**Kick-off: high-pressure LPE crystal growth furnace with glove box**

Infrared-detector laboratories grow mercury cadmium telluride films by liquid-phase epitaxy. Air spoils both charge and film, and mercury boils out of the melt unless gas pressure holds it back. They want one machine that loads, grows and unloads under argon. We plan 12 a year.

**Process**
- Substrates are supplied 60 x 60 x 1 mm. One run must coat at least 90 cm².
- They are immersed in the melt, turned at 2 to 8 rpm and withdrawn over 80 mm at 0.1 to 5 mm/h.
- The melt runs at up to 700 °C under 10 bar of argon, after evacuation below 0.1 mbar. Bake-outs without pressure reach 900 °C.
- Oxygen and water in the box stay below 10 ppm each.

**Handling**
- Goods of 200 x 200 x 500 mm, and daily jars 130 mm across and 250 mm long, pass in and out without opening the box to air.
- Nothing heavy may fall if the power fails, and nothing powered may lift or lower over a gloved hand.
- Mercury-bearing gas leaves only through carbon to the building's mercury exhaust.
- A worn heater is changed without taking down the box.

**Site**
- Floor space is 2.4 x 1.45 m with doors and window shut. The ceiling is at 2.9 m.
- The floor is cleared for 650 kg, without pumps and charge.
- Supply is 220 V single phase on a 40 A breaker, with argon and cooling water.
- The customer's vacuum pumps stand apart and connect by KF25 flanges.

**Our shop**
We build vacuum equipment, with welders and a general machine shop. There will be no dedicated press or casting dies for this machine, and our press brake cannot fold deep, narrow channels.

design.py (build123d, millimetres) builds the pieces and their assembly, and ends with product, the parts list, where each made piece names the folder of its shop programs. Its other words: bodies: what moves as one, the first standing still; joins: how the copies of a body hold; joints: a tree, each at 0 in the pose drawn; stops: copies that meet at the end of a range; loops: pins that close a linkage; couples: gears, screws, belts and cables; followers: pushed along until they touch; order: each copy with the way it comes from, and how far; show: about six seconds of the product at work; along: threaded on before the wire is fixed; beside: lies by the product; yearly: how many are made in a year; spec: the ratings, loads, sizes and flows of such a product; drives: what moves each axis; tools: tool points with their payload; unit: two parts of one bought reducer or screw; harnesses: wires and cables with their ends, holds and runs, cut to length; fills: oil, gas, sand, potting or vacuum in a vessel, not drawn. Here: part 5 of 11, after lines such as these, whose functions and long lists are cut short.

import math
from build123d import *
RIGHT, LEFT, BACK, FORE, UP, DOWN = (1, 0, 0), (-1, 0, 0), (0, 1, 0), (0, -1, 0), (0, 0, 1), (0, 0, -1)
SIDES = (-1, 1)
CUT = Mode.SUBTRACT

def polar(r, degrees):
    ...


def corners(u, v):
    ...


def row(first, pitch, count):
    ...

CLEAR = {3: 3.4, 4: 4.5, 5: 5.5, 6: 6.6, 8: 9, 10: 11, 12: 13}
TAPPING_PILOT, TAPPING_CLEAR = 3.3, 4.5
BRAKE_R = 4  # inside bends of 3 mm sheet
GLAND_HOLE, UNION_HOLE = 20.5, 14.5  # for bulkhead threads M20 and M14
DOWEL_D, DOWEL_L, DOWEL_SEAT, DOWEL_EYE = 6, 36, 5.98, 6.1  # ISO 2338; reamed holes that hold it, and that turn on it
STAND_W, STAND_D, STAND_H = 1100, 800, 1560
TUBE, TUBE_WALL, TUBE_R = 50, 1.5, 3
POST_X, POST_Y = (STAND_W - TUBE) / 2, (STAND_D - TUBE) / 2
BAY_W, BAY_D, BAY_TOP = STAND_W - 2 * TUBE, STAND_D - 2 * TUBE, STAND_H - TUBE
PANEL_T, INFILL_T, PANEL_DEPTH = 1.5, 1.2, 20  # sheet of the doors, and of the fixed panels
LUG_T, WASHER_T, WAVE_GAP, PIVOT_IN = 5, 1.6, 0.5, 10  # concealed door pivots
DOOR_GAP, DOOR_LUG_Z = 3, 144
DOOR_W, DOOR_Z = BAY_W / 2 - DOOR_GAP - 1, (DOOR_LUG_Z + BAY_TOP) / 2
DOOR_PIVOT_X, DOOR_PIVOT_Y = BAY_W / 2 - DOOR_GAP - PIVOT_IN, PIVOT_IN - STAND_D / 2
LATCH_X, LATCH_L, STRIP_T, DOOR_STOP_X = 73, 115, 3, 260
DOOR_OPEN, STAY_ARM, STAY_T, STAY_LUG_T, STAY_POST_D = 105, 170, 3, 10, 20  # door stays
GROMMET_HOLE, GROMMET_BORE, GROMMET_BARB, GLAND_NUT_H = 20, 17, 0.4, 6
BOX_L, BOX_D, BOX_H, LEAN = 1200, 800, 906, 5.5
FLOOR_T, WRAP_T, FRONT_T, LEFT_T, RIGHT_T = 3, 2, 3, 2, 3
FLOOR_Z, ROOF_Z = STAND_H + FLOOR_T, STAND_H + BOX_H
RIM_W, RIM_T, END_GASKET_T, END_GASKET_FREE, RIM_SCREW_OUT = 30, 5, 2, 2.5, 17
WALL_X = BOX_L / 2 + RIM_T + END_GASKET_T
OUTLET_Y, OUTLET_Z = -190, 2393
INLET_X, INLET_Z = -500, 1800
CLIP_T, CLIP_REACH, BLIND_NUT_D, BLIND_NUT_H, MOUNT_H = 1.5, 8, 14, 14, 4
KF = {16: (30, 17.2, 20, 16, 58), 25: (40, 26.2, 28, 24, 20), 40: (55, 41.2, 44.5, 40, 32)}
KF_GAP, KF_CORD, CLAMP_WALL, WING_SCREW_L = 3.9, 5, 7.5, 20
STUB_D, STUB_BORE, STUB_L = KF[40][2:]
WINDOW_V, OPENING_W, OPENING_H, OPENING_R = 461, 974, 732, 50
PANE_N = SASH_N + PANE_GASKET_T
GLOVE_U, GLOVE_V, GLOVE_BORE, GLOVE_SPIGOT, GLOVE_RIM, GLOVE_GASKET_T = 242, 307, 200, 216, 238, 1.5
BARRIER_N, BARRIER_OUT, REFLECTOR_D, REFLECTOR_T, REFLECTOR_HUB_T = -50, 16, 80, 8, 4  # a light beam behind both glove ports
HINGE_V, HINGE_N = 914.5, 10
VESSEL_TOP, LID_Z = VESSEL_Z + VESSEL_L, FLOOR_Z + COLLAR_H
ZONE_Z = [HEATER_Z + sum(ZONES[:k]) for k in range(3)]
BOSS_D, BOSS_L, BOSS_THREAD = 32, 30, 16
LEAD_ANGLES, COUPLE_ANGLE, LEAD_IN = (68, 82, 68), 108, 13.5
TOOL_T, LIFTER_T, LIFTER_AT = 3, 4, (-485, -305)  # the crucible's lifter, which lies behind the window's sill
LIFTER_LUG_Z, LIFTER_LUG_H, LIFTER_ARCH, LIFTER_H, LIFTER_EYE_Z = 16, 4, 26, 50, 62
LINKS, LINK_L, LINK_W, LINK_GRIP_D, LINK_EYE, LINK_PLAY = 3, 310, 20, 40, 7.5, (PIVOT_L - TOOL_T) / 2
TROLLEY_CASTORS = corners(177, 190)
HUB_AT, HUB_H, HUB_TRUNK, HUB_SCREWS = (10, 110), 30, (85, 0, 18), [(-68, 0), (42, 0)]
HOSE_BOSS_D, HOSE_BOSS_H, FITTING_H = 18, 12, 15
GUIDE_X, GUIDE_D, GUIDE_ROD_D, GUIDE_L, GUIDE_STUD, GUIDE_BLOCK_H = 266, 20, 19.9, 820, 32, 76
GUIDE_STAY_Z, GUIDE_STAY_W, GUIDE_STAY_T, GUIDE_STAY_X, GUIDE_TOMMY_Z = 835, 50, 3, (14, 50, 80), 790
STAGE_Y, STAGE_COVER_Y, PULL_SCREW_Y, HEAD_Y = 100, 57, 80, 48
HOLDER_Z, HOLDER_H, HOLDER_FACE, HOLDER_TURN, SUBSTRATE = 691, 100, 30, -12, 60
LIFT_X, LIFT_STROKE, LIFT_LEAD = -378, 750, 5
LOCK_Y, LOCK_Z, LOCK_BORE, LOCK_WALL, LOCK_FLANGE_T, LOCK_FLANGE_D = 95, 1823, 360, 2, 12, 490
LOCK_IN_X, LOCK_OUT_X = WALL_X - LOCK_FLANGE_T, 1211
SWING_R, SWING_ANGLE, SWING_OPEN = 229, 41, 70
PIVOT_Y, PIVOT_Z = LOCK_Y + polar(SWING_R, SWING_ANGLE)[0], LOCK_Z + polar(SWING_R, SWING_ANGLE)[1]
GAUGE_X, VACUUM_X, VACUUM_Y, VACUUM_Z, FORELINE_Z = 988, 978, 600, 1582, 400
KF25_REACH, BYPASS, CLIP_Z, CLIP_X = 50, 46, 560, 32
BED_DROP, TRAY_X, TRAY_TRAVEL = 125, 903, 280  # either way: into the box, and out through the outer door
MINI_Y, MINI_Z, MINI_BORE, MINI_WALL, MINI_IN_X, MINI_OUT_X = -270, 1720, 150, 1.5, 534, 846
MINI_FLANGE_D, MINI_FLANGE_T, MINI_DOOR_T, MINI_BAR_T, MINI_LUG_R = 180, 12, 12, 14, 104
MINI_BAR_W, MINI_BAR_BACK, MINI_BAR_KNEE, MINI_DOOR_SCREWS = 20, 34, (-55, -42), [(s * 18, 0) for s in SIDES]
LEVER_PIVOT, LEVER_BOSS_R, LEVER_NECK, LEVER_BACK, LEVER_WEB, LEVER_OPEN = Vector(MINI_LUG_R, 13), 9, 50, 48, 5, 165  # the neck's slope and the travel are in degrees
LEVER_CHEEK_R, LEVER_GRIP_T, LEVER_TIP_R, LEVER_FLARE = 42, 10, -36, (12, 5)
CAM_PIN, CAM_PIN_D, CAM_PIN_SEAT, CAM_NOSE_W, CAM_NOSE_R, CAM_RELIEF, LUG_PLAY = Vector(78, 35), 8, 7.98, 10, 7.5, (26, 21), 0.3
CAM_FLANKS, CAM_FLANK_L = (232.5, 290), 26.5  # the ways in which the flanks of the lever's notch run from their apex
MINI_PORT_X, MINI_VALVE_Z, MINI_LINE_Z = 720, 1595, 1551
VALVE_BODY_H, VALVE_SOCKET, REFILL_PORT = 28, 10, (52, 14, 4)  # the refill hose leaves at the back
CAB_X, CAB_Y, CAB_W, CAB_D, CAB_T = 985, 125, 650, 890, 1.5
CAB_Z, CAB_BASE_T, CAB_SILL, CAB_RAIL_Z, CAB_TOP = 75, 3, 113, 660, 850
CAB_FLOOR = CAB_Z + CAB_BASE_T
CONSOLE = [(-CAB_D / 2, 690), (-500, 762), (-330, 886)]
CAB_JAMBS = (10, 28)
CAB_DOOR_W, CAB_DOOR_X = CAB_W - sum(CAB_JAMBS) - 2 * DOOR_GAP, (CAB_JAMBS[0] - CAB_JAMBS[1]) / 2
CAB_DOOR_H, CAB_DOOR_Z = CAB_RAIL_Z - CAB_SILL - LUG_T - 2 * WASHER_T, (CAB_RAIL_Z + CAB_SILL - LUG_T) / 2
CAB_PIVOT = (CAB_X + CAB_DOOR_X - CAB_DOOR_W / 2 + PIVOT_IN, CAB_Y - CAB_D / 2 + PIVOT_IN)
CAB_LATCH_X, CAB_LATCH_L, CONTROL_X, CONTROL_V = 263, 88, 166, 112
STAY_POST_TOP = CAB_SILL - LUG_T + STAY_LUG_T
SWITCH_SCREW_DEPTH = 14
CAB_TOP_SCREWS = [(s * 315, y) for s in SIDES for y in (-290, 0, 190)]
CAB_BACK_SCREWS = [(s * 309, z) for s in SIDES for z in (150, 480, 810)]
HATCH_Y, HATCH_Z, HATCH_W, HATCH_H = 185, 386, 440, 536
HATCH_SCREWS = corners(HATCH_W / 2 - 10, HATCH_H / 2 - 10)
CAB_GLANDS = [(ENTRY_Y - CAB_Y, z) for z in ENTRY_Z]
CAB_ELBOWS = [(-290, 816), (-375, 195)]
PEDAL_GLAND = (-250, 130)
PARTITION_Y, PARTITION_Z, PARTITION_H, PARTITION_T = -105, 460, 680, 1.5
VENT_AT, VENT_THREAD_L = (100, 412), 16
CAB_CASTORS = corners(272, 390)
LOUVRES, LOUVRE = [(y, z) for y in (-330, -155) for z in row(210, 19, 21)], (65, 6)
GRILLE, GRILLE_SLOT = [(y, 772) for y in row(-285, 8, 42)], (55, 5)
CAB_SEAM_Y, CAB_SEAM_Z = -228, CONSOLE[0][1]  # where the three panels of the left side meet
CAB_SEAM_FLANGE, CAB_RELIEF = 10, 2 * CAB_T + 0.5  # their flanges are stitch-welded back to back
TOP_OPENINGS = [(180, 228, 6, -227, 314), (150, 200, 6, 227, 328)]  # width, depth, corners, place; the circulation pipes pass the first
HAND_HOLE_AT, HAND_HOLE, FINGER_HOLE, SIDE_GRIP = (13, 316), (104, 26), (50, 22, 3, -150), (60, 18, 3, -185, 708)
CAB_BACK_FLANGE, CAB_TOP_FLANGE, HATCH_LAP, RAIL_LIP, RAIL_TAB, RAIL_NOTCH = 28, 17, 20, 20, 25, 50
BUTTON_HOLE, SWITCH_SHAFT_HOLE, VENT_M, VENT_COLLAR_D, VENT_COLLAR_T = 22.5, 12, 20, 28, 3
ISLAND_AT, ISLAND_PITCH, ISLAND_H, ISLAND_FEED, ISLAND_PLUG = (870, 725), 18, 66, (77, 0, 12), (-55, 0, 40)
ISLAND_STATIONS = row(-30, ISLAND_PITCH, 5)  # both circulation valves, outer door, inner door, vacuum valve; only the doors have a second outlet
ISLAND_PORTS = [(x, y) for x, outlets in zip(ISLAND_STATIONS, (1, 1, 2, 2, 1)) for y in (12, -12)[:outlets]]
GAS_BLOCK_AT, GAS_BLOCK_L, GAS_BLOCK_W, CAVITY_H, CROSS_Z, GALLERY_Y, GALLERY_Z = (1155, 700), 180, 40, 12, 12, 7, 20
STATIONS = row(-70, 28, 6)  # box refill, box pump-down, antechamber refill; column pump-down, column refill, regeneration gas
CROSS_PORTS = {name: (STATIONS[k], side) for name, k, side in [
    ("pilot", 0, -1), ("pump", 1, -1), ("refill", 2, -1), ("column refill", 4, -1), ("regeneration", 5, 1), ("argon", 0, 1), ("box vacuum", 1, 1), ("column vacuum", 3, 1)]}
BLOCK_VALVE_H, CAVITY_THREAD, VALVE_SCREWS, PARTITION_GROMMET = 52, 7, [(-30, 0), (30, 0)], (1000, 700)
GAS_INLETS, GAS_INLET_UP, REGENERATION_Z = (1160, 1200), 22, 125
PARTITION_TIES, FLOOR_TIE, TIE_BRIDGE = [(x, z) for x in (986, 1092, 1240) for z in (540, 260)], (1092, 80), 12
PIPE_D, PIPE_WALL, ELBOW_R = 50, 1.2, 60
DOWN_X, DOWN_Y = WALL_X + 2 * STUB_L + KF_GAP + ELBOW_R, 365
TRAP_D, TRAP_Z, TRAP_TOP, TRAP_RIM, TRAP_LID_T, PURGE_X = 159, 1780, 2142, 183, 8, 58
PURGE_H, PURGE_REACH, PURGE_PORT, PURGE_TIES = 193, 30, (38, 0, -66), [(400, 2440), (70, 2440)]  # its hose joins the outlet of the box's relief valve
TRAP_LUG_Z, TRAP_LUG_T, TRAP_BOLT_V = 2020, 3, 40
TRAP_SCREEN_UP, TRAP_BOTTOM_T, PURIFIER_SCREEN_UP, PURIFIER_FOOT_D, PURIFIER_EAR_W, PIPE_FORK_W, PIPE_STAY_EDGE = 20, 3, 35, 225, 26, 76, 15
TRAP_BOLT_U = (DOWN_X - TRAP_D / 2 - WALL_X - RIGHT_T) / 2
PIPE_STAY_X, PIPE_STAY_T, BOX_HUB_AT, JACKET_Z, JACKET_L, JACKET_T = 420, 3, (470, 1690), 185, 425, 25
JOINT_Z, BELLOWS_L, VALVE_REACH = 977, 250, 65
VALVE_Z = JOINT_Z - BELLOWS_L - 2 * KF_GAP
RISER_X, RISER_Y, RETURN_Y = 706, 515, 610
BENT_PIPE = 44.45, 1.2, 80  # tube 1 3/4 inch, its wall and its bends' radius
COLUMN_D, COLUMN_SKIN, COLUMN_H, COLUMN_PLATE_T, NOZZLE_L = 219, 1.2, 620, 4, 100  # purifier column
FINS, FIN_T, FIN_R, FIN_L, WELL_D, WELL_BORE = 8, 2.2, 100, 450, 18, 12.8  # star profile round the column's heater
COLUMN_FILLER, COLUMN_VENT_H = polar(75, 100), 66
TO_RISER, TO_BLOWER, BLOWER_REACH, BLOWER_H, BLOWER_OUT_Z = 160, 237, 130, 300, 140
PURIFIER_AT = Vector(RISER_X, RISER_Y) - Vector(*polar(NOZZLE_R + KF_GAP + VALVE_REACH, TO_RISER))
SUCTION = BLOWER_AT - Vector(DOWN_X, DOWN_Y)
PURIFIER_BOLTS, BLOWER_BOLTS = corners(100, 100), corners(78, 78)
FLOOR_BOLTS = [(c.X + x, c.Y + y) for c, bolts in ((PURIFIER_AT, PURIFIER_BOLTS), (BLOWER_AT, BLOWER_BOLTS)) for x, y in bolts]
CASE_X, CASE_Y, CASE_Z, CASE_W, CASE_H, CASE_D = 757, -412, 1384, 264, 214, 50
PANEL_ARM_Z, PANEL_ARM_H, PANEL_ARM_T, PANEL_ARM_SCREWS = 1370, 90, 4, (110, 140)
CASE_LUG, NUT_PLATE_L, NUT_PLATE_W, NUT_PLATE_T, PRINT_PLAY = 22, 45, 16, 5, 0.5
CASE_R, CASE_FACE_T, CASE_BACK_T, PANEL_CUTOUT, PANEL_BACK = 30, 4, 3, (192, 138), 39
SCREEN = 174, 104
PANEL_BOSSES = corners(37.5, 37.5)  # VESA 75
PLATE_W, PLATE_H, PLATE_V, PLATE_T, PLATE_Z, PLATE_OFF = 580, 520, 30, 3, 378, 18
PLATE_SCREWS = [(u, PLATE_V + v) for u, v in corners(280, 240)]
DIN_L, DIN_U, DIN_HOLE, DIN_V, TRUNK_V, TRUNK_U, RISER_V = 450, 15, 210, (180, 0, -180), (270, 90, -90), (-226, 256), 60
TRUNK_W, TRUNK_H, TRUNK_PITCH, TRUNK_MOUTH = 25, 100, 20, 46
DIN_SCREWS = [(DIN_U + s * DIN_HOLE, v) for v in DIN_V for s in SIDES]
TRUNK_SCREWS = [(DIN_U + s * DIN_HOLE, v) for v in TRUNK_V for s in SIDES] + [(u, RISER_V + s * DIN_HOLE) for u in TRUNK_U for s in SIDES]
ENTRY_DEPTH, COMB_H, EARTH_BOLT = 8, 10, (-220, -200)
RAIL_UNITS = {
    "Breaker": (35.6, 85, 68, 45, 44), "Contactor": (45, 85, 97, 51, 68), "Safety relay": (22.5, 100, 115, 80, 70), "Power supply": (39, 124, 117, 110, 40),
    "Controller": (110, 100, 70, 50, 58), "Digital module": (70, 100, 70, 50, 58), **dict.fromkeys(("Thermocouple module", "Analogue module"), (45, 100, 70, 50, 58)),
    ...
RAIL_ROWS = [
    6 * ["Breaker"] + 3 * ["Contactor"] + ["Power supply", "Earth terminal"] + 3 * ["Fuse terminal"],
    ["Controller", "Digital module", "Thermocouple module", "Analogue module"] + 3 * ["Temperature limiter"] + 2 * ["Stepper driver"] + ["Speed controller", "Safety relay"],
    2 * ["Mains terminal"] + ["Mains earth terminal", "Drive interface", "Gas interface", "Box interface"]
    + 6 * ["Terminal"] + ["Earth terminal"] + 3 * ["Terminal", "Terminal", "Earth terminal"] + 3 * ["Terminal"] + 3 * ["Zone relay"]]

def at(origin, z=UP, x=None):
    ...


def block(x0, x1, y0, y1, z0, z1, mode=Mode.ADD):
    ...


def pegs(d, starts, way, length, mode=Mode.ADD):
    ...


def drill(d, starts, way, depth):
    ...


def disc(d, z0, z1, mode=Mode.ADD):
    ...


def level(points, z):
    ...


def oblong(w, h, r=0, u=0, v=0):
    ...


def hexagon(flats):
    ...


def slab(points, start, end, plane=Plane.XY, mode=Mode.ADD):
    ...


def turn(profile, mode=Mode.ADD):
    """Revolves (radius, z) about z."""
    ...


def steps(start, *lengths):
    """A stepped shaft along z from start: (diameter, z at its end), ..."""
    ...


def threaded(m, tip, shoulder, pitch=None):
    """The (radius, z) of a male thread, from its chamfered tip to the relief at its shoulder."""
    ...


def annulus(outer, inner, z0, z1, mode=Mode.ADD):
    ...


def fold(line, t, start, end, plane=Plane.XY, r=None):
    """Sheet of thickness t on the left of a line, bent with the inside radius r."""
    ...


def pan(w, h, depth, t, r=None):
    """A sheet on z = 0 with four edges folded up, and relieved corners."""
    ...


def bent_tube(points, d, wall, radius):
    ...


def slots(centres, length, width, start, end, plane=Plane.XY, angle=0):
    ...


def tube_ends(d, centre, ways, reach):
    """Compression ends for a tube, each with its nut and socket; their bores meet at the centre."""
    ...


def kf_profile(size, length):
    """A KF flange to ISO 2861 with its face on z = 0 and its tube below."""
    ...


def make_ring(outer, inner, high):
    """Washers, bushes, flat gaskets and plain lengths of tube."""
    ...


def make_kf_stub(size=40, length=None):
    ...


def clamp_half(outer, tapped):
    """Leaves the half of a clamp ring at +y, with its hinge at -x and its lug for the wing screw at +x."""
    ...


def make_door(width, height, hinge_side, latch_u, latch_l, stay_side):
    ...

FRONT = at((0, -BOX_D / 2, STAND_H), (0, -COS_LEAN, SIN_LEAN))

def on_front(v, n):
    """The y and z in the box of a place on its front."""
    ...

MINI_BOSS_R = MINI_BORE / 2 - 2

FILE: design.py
def make_cam_lever():
    """Its beak catches the pin with the door 6 ajar. The straight flank draws the door on to its flange, and shut, it stands 2.7 degrees past dead centre.
    The seal's 800 N at the pin ask about 70 N of the hand."""
    along, across, r = Vector(polar(1, 180 - LEVER_NECK)), Vector(polar(1, 90 - LEVER_NECK)), LEVER_BOSS_R
    outer, inner = (LEVER_PIVOT + (across * s - along) * r for s in (1, -1))
    shoulder = outer + along * ((LEVER_BACK - outer.Y) / along.Y)
    apex = CAM_PIN - Vector(polar(CAM_PIN_D / 2 / math.sin(math.radians(CAM_FLANKS[1] - CAM_FLANKS[0]) / 2), sum(CAM_FLANKS) / 2))
    beak, throat = (apex + Vector(polar(CAM_FLANK_L, way)) for way in CAM_FLANKS)
    under, (flare, rise), channel = LEVER_BACK - LEVER_GRIP_T, LEVER_FLARE, CAM_NOSE_W / 2 + LUG_PLAY
    with BuildPart() as lever:
        slab([(inner.X, inner.Y, r - 0.1), (outer.X, outer.Y, r - 0.1), (shoulder.X, shoulder.Y, 20), (LEVER_TIP_R + flare, LEVER_BACK, 12),
              (LEVER_TIP_R, LEVER_BACK + rise, 2), (LEVER_TIP_R, LEVER_BACK - 1, 2), (LEVER_TIP_R + flare, under, 8), (LEVER_CHEEK_R, under, 12), (LEVER_CHEEK_R + 4, beak.Y, 3),
              (beak.X, beak.Y, 2), (apex.X, apex.Y, CAM_PIN_D / 2), (throat.X, throat.Y, 4)], -MINI_BAR_W / 2, MINI_BAR_W / 2, Plane.XZ)
        block(LEVER_TIP_R, MINI_LUG_R + 2 * r, -channel, channel, 0, LEVER_BACK - LEVER_WEB, CUT)
        drill(DOWEL_EYE, [(LEVER_PIVOT.X, -MINI_BAR_W / 2, LEVER_PIVOT.Y)], BACK, MINI_BAR_W)
    return lever.part


GAUGE_STEM_L = 48


def make_gauge_stem():
    """Tapped G1/4."""
    with BuildPart() as stem:
        annulus(20, 6, 0, GAUGE_STEM_L)
        disc(13.16, GAUGE_STEM_L - 16, GAUGE_STEM_L, CUT)
    return stem.part


def make_dial_gauge():
    with BuildPart() as gauge:
        disc(13.16, -11, 0)
        block(-7, 7, -7, 7, 0, 10)
        pegs(63, [(0, -17, 38)], BACK, 28)
        drill(57, [(0, -17, 38)], BACK, 2)
    return gauge.part


def make_hand_valve():
    """Three-way ball valve with its front plate: chamber above, refill by a banjo at the right, vacuum below."""
    top, low = MINI_Z - MINI_BOSS_R - BOSS_L - MINI_VALVE_Z, -VALVE_BODY_H / 2
    with BuildPart() as valve:
        block(-16, 16, -17, 14, low, -low)
        steps(low - VALVE_SOCKET, (14, low), (20, top), (BOSS_THREAD, top + 12))
        pegs(20, [(16, 0, REFILL_PORT[2])], RIGHT, 48)
        pegs(11, [REFILL_PORT], FORE, REFILL_PORT[1])
        slab([(-25, 44), (-25, -10), (-13, -24), (13, -24), (25, -10), (25, 44)], 17, 19, Plane.XZ)
        disc(8, low - VALVE_SOCKET, low, CUT)
        drill(6, [REFILL_PORT], FORE, REFILL_PORT[1] + 3)
        drill(5, [(0, 0, REFILL_PORT[2])], RIGHT, REFILL_PORT[0])
        disc(5.5, low, top + 12, CUT)
        drill(8.1, [(0, -19, 0)], BACK, 13)
    return valve.part


def make_hand_valve_handle():
    with BuildPart() as handle:
        steps(-13, (8, 1), (22, 12))
        slab(oblong(56, 12, 5, -4), 4, 16)
    return handle.part


MINI_ACROSS, MINI_BACK, MINI_RISE = VACUUM_X - BYPASS - MINI_PORT_X, VACUUM_Y - MINI_Y, VACUUM_Z - MINI_LINE_Z
MINI_LINE = [(0, 0, MINI_VALVE_Z - VALVE_BODY_H / 2 - MINI_LINE_Z), (0, 0, 0), (113, 0, 0), (113, 560, 0), (113, 600, MINI_RISE), (113, MINI_BACK - 90, MINI_RISE), (MINI_ACROSS, MINI_BACK - 90, MINI_RISE), (MINI_ACROSS, MINI_BACK - 10, MINI_RISE)], 8, 1, 16


def make_mini_line():
    with BuildPart() as line:
        bent_tube(*MINI_LINE)
    return line.part


# ---- Gas circulation


def make_pipe_ferrule():
    """KF40 weld stub that widens to the 50 pipe."""
    with BuildPart() as ferrule:
        turn(kf_profile(40, STUB_L))
        turn([(21, -STUB_L), (PIPE_D / 2, -STUB_L), (PIPE_D / 2, 8 - STUB_L), (21, 14 - STUB_L)])
    return ferrule.part


def make_pipe(length):
    return make_ring(PIPE_D, PIPE_D - 2 * PIPE_WALL, length)


def make_pipe_elbow():
    """About its corner; its ends look along x and y."""
    with BuildPart() as elbow:
        with BuildSketch(Plane.YZ.offset(ELBOW_R)):
            Circle(PIPE_D / 2)
            Circle(PIPE_D / 2 - PIPE_WALL, mode=CUT)
        revolve(axis=Axis((ELBOW_R, ELBOW_R, 0), DOWN), revolution_arc=90)
    return elbow.part


TRAP_LID_Z = TRAP_TOP + END_GASKET_T
SHUT_VALVE_L = OUTLET_Z - ELBOW_R - TRAP_LID_Z - TRAP_LID_T


def make_shut_valve():
    with BuildPart() as valve:
        steps(0, (PIPE_D, 45), (80, 68), (74, 76), (80, 104), (PIPE_D, SHUT_VALVE_L))
        pegs(22, [(0, 0, 72)], BACK, 66)
        block(-8, 8, 58, 70, 60, 170)  # lever
        disc(PIPE_D - 2 * PIPE_WALL, 0, SHUT_VALVE_L, CUT)
    return valve.part


def make_purge_valve():
    """Shut in use. Opened by hand, it flushes the trap into the mercury exhaust after a change of carbon."""
    with BuildPart() as valve:
        steps(-7, (12, 0), (18, 44), (28, 72), (20, 84), (12, PURGE_H - 8), (14, PURGE_H + 8))
        pegs(8, [(0, 0, 58)], BACK, 22)
        pegs(22, [(0, 22, 58)], BACK, 10)  # knob
        tube_ends(8, (0, 0, PURGE_H), [BACK], PURGE_REACH)
        disc(8, -7, PURGE_H + 4, CUT)
    return valve.part


def trap_rim(bore, high):
    """A clamp ferrule with a 20 degree back; its face is z = 0."""
    turn([(bore / 2, 0), (TRAP_RIM / 2, 0), (TRAP_RIM / 2, 3), (TRAP_D / 2, 7.4), (TRAP_D / 2, high), (bore / 2, high)])


def make_trap_lid():
    with BuildPart() as lid:
        trap_rim(PIPE_D - 2 * PIPE_WALL, TRAP_LID_T)
        drill(12, [(PURGE_X, 0)], UP, TRAP_LID_T)
    return lid.part


def make_trap_ferrule():
    with BuildPart() as ferrule:
        trap_rim(TRAP_D - 6, 20)
    return ferrule.part


def make_trap_clamp(tapped):
    rim = TRAP_RIM / 2
    with BuildPart() as clamp:
        turn([(rim - 6, 6.25), (rim + 1, 3.7), (rim + 1, -3.7), (rim - 6, -6.25), (rim - 6, -11), (rim + CLAMP_WALL, -11, 2), (rim + CLAMP_WALL, 11, 2), (rim - 6, 11)])
        clamp_half(rim + CLAMP_WALL, tapped)
    return clamp.part


def make_trap_shell():
    return make_ring(TRAP_D, TRAP_D - 2 * PIPE_WALL, TRAP_TOP - 20 - TRAP_Z)


def make_trap_bottom():
    return make_ring(TRAP_D, PIPE_D - 2 * PIPE_WALL, 3)


def make_trap_gasket():
    """The clamp squeezes it by a fifth."""
    return make_ring(TRAP_RIM + 2, TRAP_D - 6, END_GASKET_FREE)


def make_screen(d, slot, rows):
    """The bed of pellets 3 lies on it"""
    with BuildPart() as screen:
        disc(d, 0, 1.5)
        slots([(s * (slot / 2 + 5), y) for s in SIDES for y in row(3 - 3 * rows, 6, rows)], slot, 1.5, 0, 1.5)
    return screen.part


def make_trap_screen():
    return make_screen(TRAP_D - 2 * PIPE_WALL, 48, 17)


def make_trap_lug():
    with BuildPart() as lug:
        block(0, TRAP_BOLT_U + 12, 0, TRAP_LUG_T, -TRAP_BOLT_V - 15, TRAP_BOLT_V + 15)
        drill(CLEAR[6], [(TRAP_BOLT_U, 0, s * TRAP_BOLT_V) for s in SIDES], BACK, TRAP_LUG_T)
    return lug.part


def make_bellows():
    neck, wall = 12, 0.3
    waves = [(20.5, neck), *[p for z in row(24.5, 12, 17) for p in ((20.5, z), (23.5, z + 3), (23.5, z + 6), (20.5, z + 9))], (20.5, BELLOWS_L - neck)]
    with BuildPart() as bellows:
        add(at((0, 0, 0), DOWN) * make_kf_stub(40, neck))
        add(Pos(0, 0, BELLOWS_L) * make_kf_stub(40, neck))
        turn(waves + [(r + wall, z) for r, z in waves[::-1]])
    return bellows.part


RETURN_RISE, RETURN_ACROSS = INLET_Z - JOINT_Z - STUB_L, INLET_X - RISER_X
RETURN_PIPE = [(0, 0, 0), (0, 0, RETURN_RISE), (RETURN_ACROSS, RETURN_Y - RISER_Y, RETURN_RISE), (RETURN_ACROSS, BOX_D / 2 - WRAP_T + 2 * STUB_L + KF_GAP - RISER_Y, RETURN_RISE)], *BENT_PIPE


def make_return_pipe():
    with BuildPart() as pipe:
        bent_tube(*RETURN_PIPE)
    return pipe.part


def return_y(x):
    return RISER_Y + (RETURN_Y - RISER_Y) * (x - RISER_X) / (INLET_X - RISER_X)


def make_pipe_stay():
    """On the back wall; the return pipe lies in its fork, and the sensors' distributor on its side"""
    (hub_y, hub_z), pipe, gap = BOX_HUB_AT, return_y(PIPE_STAY_X), STUB_D + 2
    with BuildPart() as stay:
        slab([(BOX_D / 2, hub_z - 60), (hub_y + PIPE_STAY_EDGE, hub_z - 60, 8), (hub_y + PIPE_STAY_EDGE, INLET_Z - 55, 8),
              (pipe + PIPE_STAY_EDGE, INLET_Z - PIPE_FORK_W / 2, 4), (pipe + PIPE_STAY_EDGE, INLET_Z + PIPE_FORK_W / 2, 4), (BOX_D / 2, INLET_Z + PIPE_FORK_W / 2)], 0, PIPE_STAY_T, Plane.YZ)
        slab(oblong(2 * gap, gap, 20, pipe + gap / 2, INLET_Z + 1), 0, PIPE_STAY_T, Plane.YZ, CUT)
        drill(4, [(0, hub_y, hub_z - u) for u, _ in HUB_SCREWS], RIGHT, PIPE_STAY_T)
    return stay.part


SUCTION_RISE = VALVE_Z - VALVE_REACH - CAB_FLOOR - BLOWER_H - KF_GAP - STUB_L
SUCTION_PIPE = [(0, 0, 0), (0, 0, SUCTION_RISE), (SUCTION.length - VALVE_REACH - KF_GAP - STUB_L, 0, SUCTION_RISE)], *BENT_PIPE


def make_suction_pipe():
    """From the blower's stub up, and along x to the valve's."""
    with BuildPart() as pipe:
        bent_tube(*SUCTION_PIPE)
    return pipe.part


def make_blower():
    outlet = at((*polar(-BLOWER_REACH, TO_BLOWER), BLOWER_OUT_Z - CAB_FLOOR), (*polar(-1, TO_BLOWER), 0))
    with BuildPart() as blower:
        slab(oblong(180, 180, 10), 0, 4)
        turn([(0, 4), (88, 4), (88, 222), (94, 222), (94, 238), (88, 238), (88, BLOWER_H - 36, 16), (0, BLOWER_H - 36)])
        add(Pos(0, 0, BLOWER_H) * make_kf_stub(40, 40))
        add(outlet * make_kf_stub(40, 50))
        turn([(0, 30), (80, 30), (80, 95), (20, 95), (20, BLOWER_H - 10), (0, BLOWER_H - 10)], CUT)
        drill(STUB_BORE, [outlet.position], (*polar(1, TO_BLOWER), 0), 60)
        drill(CLEAR[6], BLOWER_BOLTS, UP, 4)
    return blower.part


NOZZLES = [(TO_BLOWER, BLOWER_OUT_Z), (TO_RISER, VALVE_Z - VALVE_REACH)]
COLUMN_BOSSES = [(0, 0), polar(65, -45)]
PURIFIER_Z = CAB_FLOOR + COLUMN_PLATE_T


def make_purifier_shell():
    with BuildPart() as shell:
        annulus(COLUMN_D, COLUMN_D - 2 * COLUMN_SKIN, 0, COLUMN_H)
        for angle, z in NOZZLES:
            drill(KF[40][2], [(0, 0, z - PURIFIER_Z)], (*polar(1, angle), 0), COLUMN_D)
        drill(HOSE_BOSS_D, [(0, 0, REGENERATION_Z - PURIFIER_Z)], RIGHT, COLUMN_D)
    return shell.part


def make_purifier_foot():
    with BuildPart() as foot:
        with BuildSketch():
            Circle(PURIFIER_FOOT_D / 2)
            for angle in (45, -45):  # ears for the bolts
                SlotCenterToCenter(2 * math.hypot(*PURIFIER_BOLTS[0]), PURIFIER_EAR_W, rotation=angle)
        extrude(amount=COLUMN_PLATE_T)
        drill(CLEAR[6], PURIFIER_BOLTS, UP, COLUMN_PLATE_T)
    return foot.part


def make_purifier_top():
    with BuildPart() as top:
        disc(COLUMN_D, 0, COLUMN_PLATE_T)
        drill(BOSS_D, COLUMN_BOSSES, UP, COLUMN_PLATE_T)
        drill(STUB_D, [COLUMN_FILLER], UP, COLUMN_PLATE_T)  # the bed is poured in and sucked out here
    return top.part


def make_column_vent():
    """A spring check valve, tight against vacuum and the box's pressure. It lets the regeneration gas out and is the column's relief:
    7 L/s from a failed regulator raise 1.3 bar, or 118 MPa in the flat ends."""
    with BuildPart() as valve:
        steps(-14, (BOSS_THREAD, 0), (20, 44), (16, 50), (10, COLUMN_VENT_H))
        slab(hexagon(22), 0, 8)
        slab(hexagon(22), 30, 44)
        disc(6, -14, COLUMN_VENT_H, CUT)
    return valve.part


def make_purifier_screen():
    return make_screen(COLUMN_D - 2 * COLUMN_SKIN, 66, 23)


def make_column_heater():
    with BuildPart() as heater:
        steps(-550, (12.5, -14), (BOSS_THREAD, 0), (14, 30))
        slab(hexagon(24), 0, 10)
    return heater.part


def make_heater_star():
    """Finned tube, as sold for vaporisers. No pellet lies over 42 from a fin: with the heater at 300 C, the bed passes 200 C at the wall in some four hours."""
    with BuildPart() as star:
        with BuildSketch():
            with PolarLocations(FIN_R / 2, FINS):
                Rectangle(FIN_R, FIN_T)
            Circle(WELL_D / 2)
            Circle(WELL_BORE / 2, mode=CUT)
        extrude(amount=FIN_L)
    return star.part


# ---- Valves behind the partition; z = 0 lies on it, and y is down


def make_valve_island():
    """Three 3/2 valves for the single-acting angle valves and two 5/2 valves for the doors, on a base with a silencer at -x and the feed at +x, whose check valve keeps the doors clamped if the argon fails."""
    with BuildPart() as island:
        slab(oblong(130, 70, 3), 0, 24)
        slab(oblong(18, 44, 2, ISLAND_PLUG[0]), 24, ISLAND_PLUG[2])
        for x in ISLAND_STATIONS:
            slab(oblong(ISLAND_PITCH - 1, 84, 1, x, -7), 24, ISLAND_H - 12)
        pegs(11, ISLAND_PORTS, UP, ISLAND_H)
        pegs(11, [ISLAND_FEED], LEFT, 170)
        drill(6, level(ISLAND_PORTS, ISLAND_H), DOWN, 12)
        drill(6, [ISLAND_FEED], LEFT, 12)
        drill(4, VALVE_SCREWS, UP, 10)
    return island.part


def make_gas_block():
    """Each valve's seat leads down to a cross hole. Beside the seats, the first three open into the box's gallery, and the last three into the column's.
    The 6 bar argon reaches the first seat only; the column is refilled with the box's own gas, so it stops at the box's pressure."""
    half, floor = GAS_BLOCK_W / 2, GAS_BLOCK_W - CAVITY_H
    with BuildPart() as manifold:
        slab(oblong(GAS_BLOCK_L, GAS_BLOCK_W), 0, GAS_BLOCK_W)
        drill(BOSS_THREAD, [(x, 0, GAS_BLOCK_W) for x in STATIONS], DOWN, CAVITY_H)
        drill(3, [(x, 0, floor) for x in STATIONS], DOWN, floor - CROSS_Z)
        drill(3, [(x, 5.5, floor) for x in STATIONS], DOWN, floor - GALLERY_Z)
        for x, s in CROSS_PORTS.values():
            drill(10, [(x, s * half, CROSS_Z)], (0, -s, 0), 9)
            drill(4.5, [(x, s * half, CROSS_Z)], (0, -s, 0), half + 2)
        for s, x in zip(SIDES, STATIONS[2:]):
            drill(10, [(s * GAS_BLOCK_L / 2, GALLERY_Y, GALLERY_Z)], (-s, 0, 0), 9)
            drill(7, [(s * GAS_BLOCK_L / 2, GALLERY_Y, GALLERY_Z)], (-s, 0, 0), GAS_BLOCK_L / 2 - s * x + 2)
        drill(4, VALVE_SCREWS, UP, 11)
    return manifold.part


def make_block_valve():
    with BuildPart() as valve:
        steps(-CAVITY_H, (5, -CAVITY_THREAD), (BOSS_THREAD, 0), (14, 10), (26, BLOCK_VALVE_H - 6), (12, BLOCK_VALVE_H))
        slab(hexagon(22), 0, 7)
    return valve.part


def tie_bridges(places, thick):
    """Two slots for a cable tie round what runs along y."""
    slots([(x + s * TIE_BRIDGE / 2, y) for x, y in places for s in SIDES], 9, 3, 0, thick, angle=90)


# ---- Purifier cabinet


def make_cabinet_base():
    with BuildPart() as base:
        pan(CAB_W, CAB_D, CAB_SILL - CAB_Z, CAB_BASE_T, BRAKE_R)
        drill(CLEAR[12], CAB_CASTORS, UP, CAB_BASE_T)
        drill(CLEAR[6], [(x - CAB_X, y - CAB_Y) for x, y in FLOOR_BOLTS], UP, CAB_BASE_T)
        drill(CLEAR[6], [EARTH_BOLT], UP, CAB_BASE_T)
        drill(UNION_HOLE, [(x - CAB_X, CAB_D / 2, GAS_INLET_UP) for x in GAS_INLETS], FORE, CAB_BASE_T)
        tie_bridges([(FLOOR_TIE[0] - CAB_X, FLOOR_TIE[1] - CAB_Y)], CAB_BASE_T)
    return base.part


def lower_panel(front, rear):
    """Its outer face is x = 0. Its front and rear flanges are each (y, width); its top flange carries the console's side."""
    fold([(rear[1], rear[0]), (0, rear[0]), (0, front[0]), (front[1], front[0])], CAB_T, CAB_SILL, CAB_SEAM_Z - CAB_RELIEF)
    fold([(CAB_SEAM_FLANGE, CAB_SEAM_Z), (0, CAB_SEAM_Z), (0, CAB_SILL)], CAB_T, CAB_RELIEF - rear[0], -front[0] - CAB_RELIEF, Plane.XZ)
    slots([(y, z) for y, z in LOUVRES if front[0] < y < rear[0]], *LOUVRE, 0, CAB_T, Plane.YZ)


def make_cabinet_jamb():
    with BuildPart() as panel:
        lower_panel((-CAB_D / 2, CAB_JAMBS[0]), (CAB_SEAM_Y, CAB_SEAM_FLANGE))
        drill(GLAND_HOLE, [(0, y, z) for y, z in CAB_GLANDS + CAB_ELBOWS[1:]], RIGHT, CAB_T)
    return panel.part


def make_cabinet_left_side():
    with BuildPart() as panel:
        lower_panel((CAB_SEAM_Y, CAB_SEAM_FLANGE), (CAB_D / 2, CAB_BACK_FLANGE))
        drill(TAPPING_PILOT, [(x + CAB_W / 2, CAB_D / 2, z) for x, z in CAB_BACK_SCREWS if x < 0 and z < CAB_SEAM_Z], FORE, CAB_T)
        slab(oblong(HATCH_W - 2 * HATCH_LAP, HATCH_H - 2 * HATCH_LAP, 8, HATCH_Y, HATCH_Z), 0, CAB_T, Plane.YZ, CUT)
        drill(TAPPING_PILOT, [(0, HATCH_Y + y, HATCH_Z + z) for y, z in HATCH_SCREWS], RIGHT, CAB_T)
    return panel.part

def upper_panel(side, foot, low):
    """A side up to the cabinet's top, over its lower corners. Its outer face is x = 0; its top flange and its rear one, from low upward, are folded inward."""
    half, bend, top, ridge = CAB_D / 2, 2 * CAB_T, CAB_TOP - CAB_T, CONSOLE[2][0]
    x0, x1 = sorted((0, -side * CAB_T))
    slab([*foot, (half - CAB_RELIEF, low), (half - CAB_RELIEF, top - bend), (ridge + 3, top - bend), (ridge + 3, top - 5), (ridge, top - 5), *CONSOLE[::-1]], x0, x1, Plane.YZ)
    fold([(0, half - 10), (0, half), (-side * CAB_BACK_FLANGE, half)][::side], CAB_T, low, top - bend)
    fold([(0, top - 10), (0, top), (-side * CAB_TOP_FLANGE, top)][::side], CAB_T, 30 - half, -ridge - 3, Plane.XZ)
    slots(GRILLE, *GRILLE_SLOT, x0, x1, Plane.YZ, 90)
    slab(oblong(*SIDE_GRIP), x0, x1, Plane.YZ, CUT)
    drill(TAPPING_PILOT, [(x - side * CAB_W / 2, y, top) for x, y in CAB_TOP_SCREWS if x * side > 0], DOWN, CAB_T)
    drill(TAPPING_PILOT, [(x - side * CAB_W / 2, half, z) for x, z in CAB_BACK_SCREWS if x * side > 0 and z > low], FORE, CAB_T)


def make_console_side():
    half, seam = CAB_D / 2, CAB_SEAM_Z
    with BuildPart() as panel:
        upper_panel(-1, [(10 - half, seam), (10 - half, seam + 5), (13 - half, seam + 5), (13 - half, seam + CAB_RELIEF)], seam + CAB_RELIEF)
        fold([(0, seam + 10), (0, seam), (CAB_SEAM_FLANGE, seam)], CAB_T, CAB_RELIEF - half, half - 13, Plane.XZ)
        drill(GLAND_HOLE, [(0, *CAB_ELBOWS[0])], RIGHT, CAB_T)
    return panel.part


def make_cabinet_right_side():
    """One sheet, with the door's jamb folded on."""
    half, bend, chin = CAB_D / 2, 2 * CAB_T, CAB_SEAM_Z
    with BuildPart() as panel:
        upper_panel(1, [(5 - half, chin), (5 - half, chin - 2), (bend - half, chin - 2), (bend - half, CAB_SILL)], CAB_SILL)
        fold([(-CAB_JAMBS[1], -half), (0, -half), (0, 10 - half)], CAB_T, CAB_SILL, chin - 2)
        slots(LOUVRES, *LOUVRE, -CAB_T, 0, Plane.YZ)
        drill(GLAND_HOLE, [(0, *PEDAL_GLAND)], LEFT, CAB_T)
    return panel.part


SLOPE_WAY = (Vector(0, *CONSOLE[2]) - Vector(0, *CONSOLE[1])).normalized()
SLOPE = at(Vector(0, *CONSOLE[1]) + SLOPE_WAY * CONTROL_V, Vector(RIGHT).cross(SLOPE_WAY))
SWITCH_SCREWS = corners(24, 24)


def make_console():
    half = CAB_W / 2 - CAB_T
    with BuildPart() as console:
        fold([(CONSOLE[2][0], CAB_TOP - 5), *CONSOLE[::-1]], CAB_T, -half, half, Plane.YZ)
        for d, places in ((BUTTON_HOLE, [(-CONTROL_X, 0)]), (SWITCH_SHAFT_HOLE, [(CONTROL_X, 0)]), (CLEAR[4], [(CONTROL_X + u, v) for u, v in SWITCH_SCREWS])):
            with Locations(*[SLOPE * Pos(u, v) for u, v in places]):
                Cylinder(d / 2, 4 * CAB_T, mode=CUT)
    return console.part


def make_cabinet_rail():
    """Over the door; its lip is the door's stop, and a tab at either end is welded to the side."""
    half = (CAB_W - sum(CAB_JAMBS)) / 2
    left, right = (s * (half + jamb - CAB_T) for s, jamb in zip(SIDES, CAB_JAMBS))
    with BuildPart() as rail:
        fold([(0, CONSOLE[0][1] - CAB_RAIL_Z), (0, 0), (PANEL_DEPTH, 0), (PANEL_DEPTH, -RAIL_LIP)], CAB_T, -half, half, Plane.YZ)
        block(-half, RAIL_NOTCH - half, PANEL_DEPTH - 2 * CAB_T, PANEL_DEPTH + CAB_T, -RAIL_LIP, CAB_T, CUT)  # for the door's heel
        fold([(left, RAIL_TAB), (left, 0), (right, 0), (right, RAIL_TAB)], CAB_T, 2 * CAB_T - PANEL_DEPTH, -2 * CAB_T - 0.5, Plane.XZ)
    return rail.part


def make_cabinet_door():
    return make_door(CAB_DOOR_W, CAB_DOOR_H, -1, CAB_LATCH_X - CAB_DOOR_X, CAB_LATCH_L, 1)


def make_stay_post():
    """Welded on the cabinet's floor; the stay slides on its top, z = 0."""
    with BuildPart() as post:
        disc(STAY_POST_D, CAB_FLOOR - STAY_POST_TOP, 0)
        disc(5, -10, 0, CUT)
    return post.part


def make_cabinet_top():
    with BuildPart() as top:
        block(-CAB_W / 2, CAB_W / 2, CONSOLE[2][0], CAB_D / 2 + CAB_T, -CAB_T, 0)
        for opening in TOP_OPENINGS:
            slab(oblong(*opening), -CAB_T, 0, mode=CUT)
        slots([HAND_HOLE_AT], *HAND_HOLE, -CAB_T, 0)
        drill(GLAND_HOLE, [VENT_AT], DOWN, CAB_T)
        drill(TAPPING_CLEAR, CAB_TOP_SCREWS, DOWN, CAB_T)
    return top.part


def make_cabinet_back():
    with BuildPart() as back:
        block(-CAB_W / 2, CAB_W / 2, 0, CAB_T, CAB_SILL, CAB_TOP - CAB_T)
        drill(TAPPING_CLEAR, [(x, 0, z) for x, z in CAB_BACK_SCREWS], BACK, CAB_T)
        drill(TAPPING_PILOT, [(VACUUM_X + CLIP_X - CAB_X, 0, CLIP_Z)], BACK, CAB_T)
    return back.part


def make_cabinet_hatch():
    with BuildPart() as hatch:
        slab(oblong(HATCH_W, HATCH_H, 4), 0, CAB_T)
        slab(oblong(*FINGER_HOLE), 0, CAB_T, mode=CUT)
        drill(TAPPING_CLEAR, HATCH_SCREWS, UP, CAB_T)
    return hatch.part


def make_partition():
    def on_it(places):
        return [(x - CAB_X, PARTITION_Z - z) for x, z in places]
    with BuildPart() as partition:
        pan(CAB_W - 2 * CAB_T, PARTITION_H, PANEL_DEPTH, PARTITION_T)
        slab(oblong(2 * PANEL_DEPTH, CAB_SEAM_FLANGE, u=-CAB_W / 2, v=PARTITION_Z - CAB_SEAM_Z), 0, PANEL_DEPTH, mode=CUT)  # for the flanges of the left side's seam
        drill(CLEAR[6], [(CAB_DOOR_X + u, PARTITION_Z - PLATE_Z - v) for u, v in PLATE_SCREWS], UP, PARTITION_T)
        drill(CLEAR[4], on_it((x + u, z) for x, z in (ISLAND_AT, GAS_BLOCK_AT) for u, _ in VALVE_SCREWS), UP, PARTITION_T)
        drill(GROMMET_HOLE, on_it([PARTITION_GROMMET]), UP, PARTITION_T)
        tie_bridges(on_it(PARTITION_TIES), PARTITION_T)
    return partition.part


def make_cabinet_castor():
    """Levelling castor: a wheel, and a pad that a thumb wheel screws down."""
    with BuildPart() as castor:
        slab([(-66, 14, 8), (22, 10, 4), (22, CAB_Z - 6), (-36, CAB_Z - 6, 10)], -24, 24, Plane.XZ)
        block(-70, -12, -14, 14, 0, 54, CUT)
        pegs(36, [(6, 0, 0)], UP, 14)
        steps(CAB_Z - 6, (56, CAB_Z), (12, CAB_Z + 18))
        pegs(8, [(-40, -24, 25)], BACK, 48)
    return castor.part


def make_vent_stub():
    """KF16 on a bulkhead thread M20 x 1.5, tapped M10 x 1 below."""
    bore, length = KF[16][3:]
    tip, collar = -length - VENT_THREAD_L, VENT_COLLAR_T - length
    with BuildPart() as stub:
        turn(kf_profile(16, length))
        annulus(VENT_COLLAR_D, bore, -length, collar)
        turn([(5, tip), *threaded(VENT_M, tip, -length, 1.5), (VENT_M / 2, -length), (VENT_M / 2, collar), (5, collar)])
    return stub.part


def make_switch_plate():
    with BuildPart() as plate:
        slab(oblong(64, 64, 4), 0, 6)
        annulus(56, 46, 6, 18)
        disc(8.1, 0, 6, CUT)
        drill(CLEAR[4], SWITCH_SCREWS, UP, 6)
    return plate.part


def make_switch_body():
    with BuildPart() as body:
        slab(oblong(58, 58, 4), -50, 0)
        drill(4, SWITCH_SCREWS, DOWN, SWITCH_SCREW_DEPTH)
        disc(8.1, -20, 0, CUT)
    return body.part


def make_switch_knob():
    with BuildPart() as knob:
        steps(-18, (8, 6), (44, 16))
        slab(oblong(12, 44, 4), 16, 38)
    return knob.part


def make_push_button():
    with BuildPart() as button:
        steps(-40, (22, 0), (29, 7), (22, 11))
    return button.part


# ---- Touch panel and pedal

ARM_GAP = PANEL_ARM_H - 2 * PANEL_ARM_T
ARM_SCREW_Y, CASE_NUT_V = CASE_Y + CASE_D + CASE_LUG / 2, ARM_GAP / 2 - 8
CASE_ENTRY, CASE_ENTRY_T = at((-CASE_W / 2, 58, -CASE_D / 2), LEFT), 2


def make_panel_arm():
    """Two of them stand on the post's side and reach behind the case; a brake can't fold them as one deep U"""
    reach, y, case, post = PANEL_ARM_SCREWS[1] + 12, ARM_SCREW_Y + POST_Y, CASE_X - (CASE_W + STAND_W) / 2 - 3, TUBE / 2 - TUBE_R
    with BuildPart() as arm:
        slab([(0, -18), (case, -18, 2), (case, y - 10, 2), (reach, y - 10, 2), (reach, y + 11, 2), (30, y + 11, 2), (30, post, 2), (0, post)], -PANEL_ARM_T / 2, PANEL_ARM_T / 2)
        drill(CLEAR[6], [(x, y, -PANEL_ARM_T / 2) for x in PANEL_ARM_SCREWS], UP, PANEL_ARM_T)
    return arm.part


def make_panel_case():
    """Its face is z = 0, and y is up."""
    middle, screws = PANEL_ARM_Z - CASE_Z, [STAND_W / 2 + x - CASE_X for x in PANEL_ARM_SCREWS]
    with BuildPart() as case:
        slab(oblong(CASE_W, CASE_H, CASE_R), -CASE_D, 0)
        fillet(case.edges().group_by(Axis.Z)[-1], 3)
        slab(oblong(CASE_W - 12, CASE_H - 2 * CASE_FACE_T, CASE_R - CASE_FACE_T), CASE_BACK_T - CASE_D, -CASE_FACE_T, mode=CUT)
        slab(oblong(*[size + 2 * PRINT_PLAY for size in PANEL_CUTOUT]), -CASE_FACE_T, 0, mode=CUT)
        block(screws[0] - 12, screws[1] + 12, middle - ARM_GAP / 2, middle + ARM_GAP / 2, -CASE_D - CASE_LUG, -CASE_D)
        for s in SIDES:
            drill(CLEAR[6], [(x, middle + s * ARM_GAP / 2, -CASE_D - CASE_LUG / 2) for x in screws], (0, -s, 0), 24)
            pocket = oblong(NUT_PLATE_L + PRINT_PLAY, NUT_PLATE_T + PRINT_PLAY, u=sum(screws) / 2, v=middle + s * (CASE_NUT_V - (NUT_PLATE_T + PRINT_PLAY) / 2))
            slab(pocket, -CASE_D - CASE_LUG, (NUT_PLATE_W + PRINT_PLAY - CASE_LUG) / 2 - CASE_D, mode=CUT)
        pegs(12, level(PANEL_BOSSES, -CASE_D), UP, CASE_D - PANEL_BACK)
        drill(CLEAR[4], level(PANEL_BOSSES, -CASE_D), UP, CASE_D - PANEL_BACK)
        drill(GLAND_HOLE, [CASE_ENTRY.position], RIGHT, 6)
        drill(36, [(CASE_ENTRY * up(-CASE_ENTRY_T)).position], RIGHT, 6)
    return case.part


def make_nut_plate():
    """Lies in a pocket of the case, and spreads the pull of two screws."""
    with BuildPart() as plate:
        slab(oblong(NUT_PLATE_L, NUT_PLATE_W, 2), 0, NUT_PLATE_T)
        drill(6, [(x - sum(PANEL_ARM_SCREWS) / 2, 0) for x in PANEL_ARM_SCREWS], UP, NUT_PLATE_T)
    return plate.part


def make_touch_panel():
    with BuildPart() as panel:
        slab(oblong(205, 152, 3), 0, 5)
        slab(oblong(191.8, 137.8), -PANEL_BACK, 0)
        slab(oblong(*SCREEN), 4, 5, mode=CUT)
        drill(4, level(PANEL_BOSSES, -PANEL_BACK), UP, 11)
    return panel.part


def make_pedal():
    """Two pedals under one hood; the cable leaves at +y."""
    with BuildPart() as pedal:
        slab(oblong(180, 150, 12), 0, 8)
        slab([(75, 8), (75, 66, 6), (30, 66, 6), (20, 56), (20, 8)], -88, 88, Plane.YZ)
        slab([(20, 8), (20, 62), (-40, 50, 30), (-70, 8)], -3, 3, Plane.YZ)
        for x in (-84, 8):
            slab([(20, 54), (-62, 40), (-62, 34), (20, 42)], x, x + 76, Plane.YZ)
    return pedal.part


# ---- Electrics; z = 0 is the face of the mounting plate, and y is up


def make_mounting_plate():
    with BuildPart() as plate:
        slab(oblong(PLATE_W, PLATE_H, 5, v=PLATE_V), -PLATE_T, 0)
        drill(CLEAR[6], PLATE_SCREWS, DOWN, PLATE_T)
        drill(4, DIN_SCREWS + TRUNK_SCREWS, DOWN, PLATE_T)
    return plate.part


def make_din_rail():
    """Top-hat rail 35 x 7.5 to EN 60715."""
    half = [(13.5, 0), (13.5, 6.5), (17.5, 6.5), (17.5, 7.5), (12.5, 7.5), (12.5, 1)]
    with BuildPart() as rail:
        slab(half + [(-y, z) for y, z in half[::-1]], -DIN_L / 2, DIN_L / 2, Plane.YZ)
        drill(CLEAR[4], [(s * DIN_HOLE, 0) for s in SIDES], UP, 1)
    return rail.part


def entry_n(name):
    return 0.55 * RAIL_UNITS[name][4] + 8


def make_comb():
    """Two-pole busbar, whose pins stand in the breakers' upper terminals; x = 0 is the first breaker."""
    (wide, high, *_), n, count = RAIL_UNITS["Breaker"], entry_n("Breaker"), RAIL_ROWS[0].count("Breaker")
    with BuildPart() as comb:
        block(2 - wide / 2, (count - 0.5) * wide - 2, high / 2, high / 2 + COMB_H, n - 8, n + 8)
        for x in row(-wide / 4, wide / 2, 2 * count):
            block(x - 2, x + 2, high / 2 - ENTRY_DEPTH, high / 2, n - 4, n - 2)
    return comb.part


def make_rail_unit(name):
    wide, high, deep, nose, shoulder = RAIL_UNITS[name]
    with BuildPart() as case:
        block(-wide / 2, wide / 2, -high / 2, high / 2, 2, 7.5 + shoulder)
        block(-wide / 2, wide / 2, -nose / 2, nose / 2, 2, 7.5 + deep)
        block(-wide, wide, -16, 16, 0, 7.5, CUT)
        block(-wide, wide, -17.55, 17.55, 6.45, 7.5, CUT)
        for s in SIDES:  # wire entries
            block(-0.35 * wide, 0.35 * wide, s * high / 2, s * (high / 2 - ENTRY_DEPTH), entry_n(name) - 4, entry_n(name) + 4, CUT)
    return case.part


def make_trunking():
    with BuildPart() as duct:
        block(-DIN_L / 2, DIN_L / 2, -TRUNK_W / 2, TRUNK_W / 2, 0, TRUNK_H)
        block(-DIN_L / 2, DIN_L / 2, 1.5 - TRUNK_W / 2, TRUNK_W / 2 - 1.5, 1, TRUNK_H - 1.5, CUT)
        with Locations((0, 0, TRUNK_H / 2 + 2)), GridLocations(TRUNK_PITCH, 0, DIN_L // TRUNK_PITCH, 1):
            Box(14, TRUNK_W, TRUNK_H - 14, mode=CUT)
        block(TRUNK_V[1] - RISER_V - TRUNK_PITCH, TRUNK_V[1] - RISER_V + TRUNK_PITCH, -TRUNK_W / 2, TRUNK_W / 2, 5, TRUNK_H - 5, CUT)  # two fingers broken out for a junction
        drill(CLEAR[4], [(s * DIN_HOLE, 0) for s in SIDES], UP, 1)
        drill(9, [(s * DIN_HOLE, 0, TRUNK_H) for s in SIDES], DOWN, 2)
    return duct.part


# ---- Places

BOX, CAB, LID, LIFT = Pos(0, 0, STAND_H), Pos(CAB_X, CAB_Y, 0), Pos(0, 0, LID_Z), Pos(LIFT_X, 0, 0)
FLIP = Rot(180, 0, 0)
WINDOW = FRONT * Pos(0, WINDOW_V, 0)
HOLDER = Pos(0, 0, HOLDER_Z) * Rot(0, 0, HOLDER_TURN)
PULL_AXIS = Pos(0, PULL_SCREW_Y, 0)
MODULES = [Pos(0, 0, z) * Rot(0, 0, a) for z, a in zip(ZONE_Z, LEAD_ANGLES)]
HINGE_Y, HINGE_Z = on_front(HINGE_V, HINGE_N)[0], STAND_H + on_front(HINGE_V, HINGE_N)[1]
BEAM_WAY = (0, *polar(1, 180 - SWING_OPEN))
LOCK_ENDS = [(LOCK_OUT_X, RIGHT), (LOCK_IN_X, LEFT)]
SWINGS = [at((x, PIVOT_Y, PIVOT_Z), way, BEAM_WAY) for x, way in LOCK_ENDS]
DISCS = [p * Pos(SWING_R, 0, 0) for p in SWINGS]
MINIS = [at((MINI_OUT_X, MINI_Y, MINI_Z), RIGHT, UP), at((MINI_IN_X, MINI_Y, MINI_Z), LEFT, UP)]
TRAY = Pos(TRAY_X, LOCK_Y, LOCK_Z - BED_DROP)
GLOVES = [FRONT * Pos(s * GLOVE_U, GLOVE_V, PANE_N) for s in SIDES]
LATCHES = [at((LATCH_X, -STAND_D / 2, DOOR_Z), BACK, LEFT), CAB * at((CAB_LATCH_X, -CAB_D / 2, CAB_DOOR_Z), BACK)]
# Door pivots: on each lug's face, looking into the door
PIVOTS = [at((x, y, z), way) for x, y, low, high in [(-DOOR_PIVOT_X, DOOR_PIVOT_Y, DOOR_LUG_Z + LUG_T, BAY_TOP - LUG_T), (DOOR_PIVOT_X, DOOR_PIVOT_Y, DOOR_LUG_Z + LUG_T, BAY_TOP - LUG_T), (*CAB_PIVOT, CAB_SILL, CAB_RAIL_Z - LUG_T)]
          for z, way in ((low, UP), (high, DOWN))]
GLANDS = [CAB * at((-CAB_W / 2, y, z), LEFT) for y, z in CAB_GLANDS] + [CAB * at((CAB_W / 2, *PEDAL_GLAND), RIGHT)]
ELBOWS = [CAB * at((-CAB_W / 2, y, z), LEFT, way) for (y, z), way in zip(CAB_ELBOWS, (UP, DOWN))]
CASE = at((CASE_X, CASE_Y, CASE_Z), FORE)
SWITCH = CAB * SLOPE * Pos(CONTROL_X, 0, 0)
TRAP, PURIFIER = Pos(DOWN_X, DOWN_Y, 0), Pos(PURIFIER_AT)
LIFTER, JACKS = Pos(*LIFTER_AT, FLOOR_Z), [Pos(x, y, 0) * Rot(0, 0, math.copysign(90, -y)) for x, y in TROLLEY_CASTORS]
LINK_SLOPE = math.degrees(math.asin((LIFTER_EYE_Z - LINK_GRIP_D / 2) / LINK_L))
FIRST_LINK = LIFTER * at((0, LIFTER_T / 2, LIFTER_EYE_Z), BACK) * Rot(0, 0, LINK_SLOPE)
LINK_PIVOTS = [FIRST_LINK] + [FIRST_LINK * Pos(LINK_L, 0) * Rot(0, 0, -LINK_SLOPE) * Pos((k - 1) * LINK_L, 0, k * (TOOL_T + LINK_PLAY)) for k in range(1, LINKS)]
GUIDE_TOP = LID * Pos(GUIDE_X, 0, GUIDE_STAY_Z)
BARRIER, REFLECTOR = (BOX * at((x, *on_front(GLOVE_V, BARRIER_N)), RIGHT) for x in (WALL_X + RIGHT_T, BLIND_NUT_H - WALL_X))
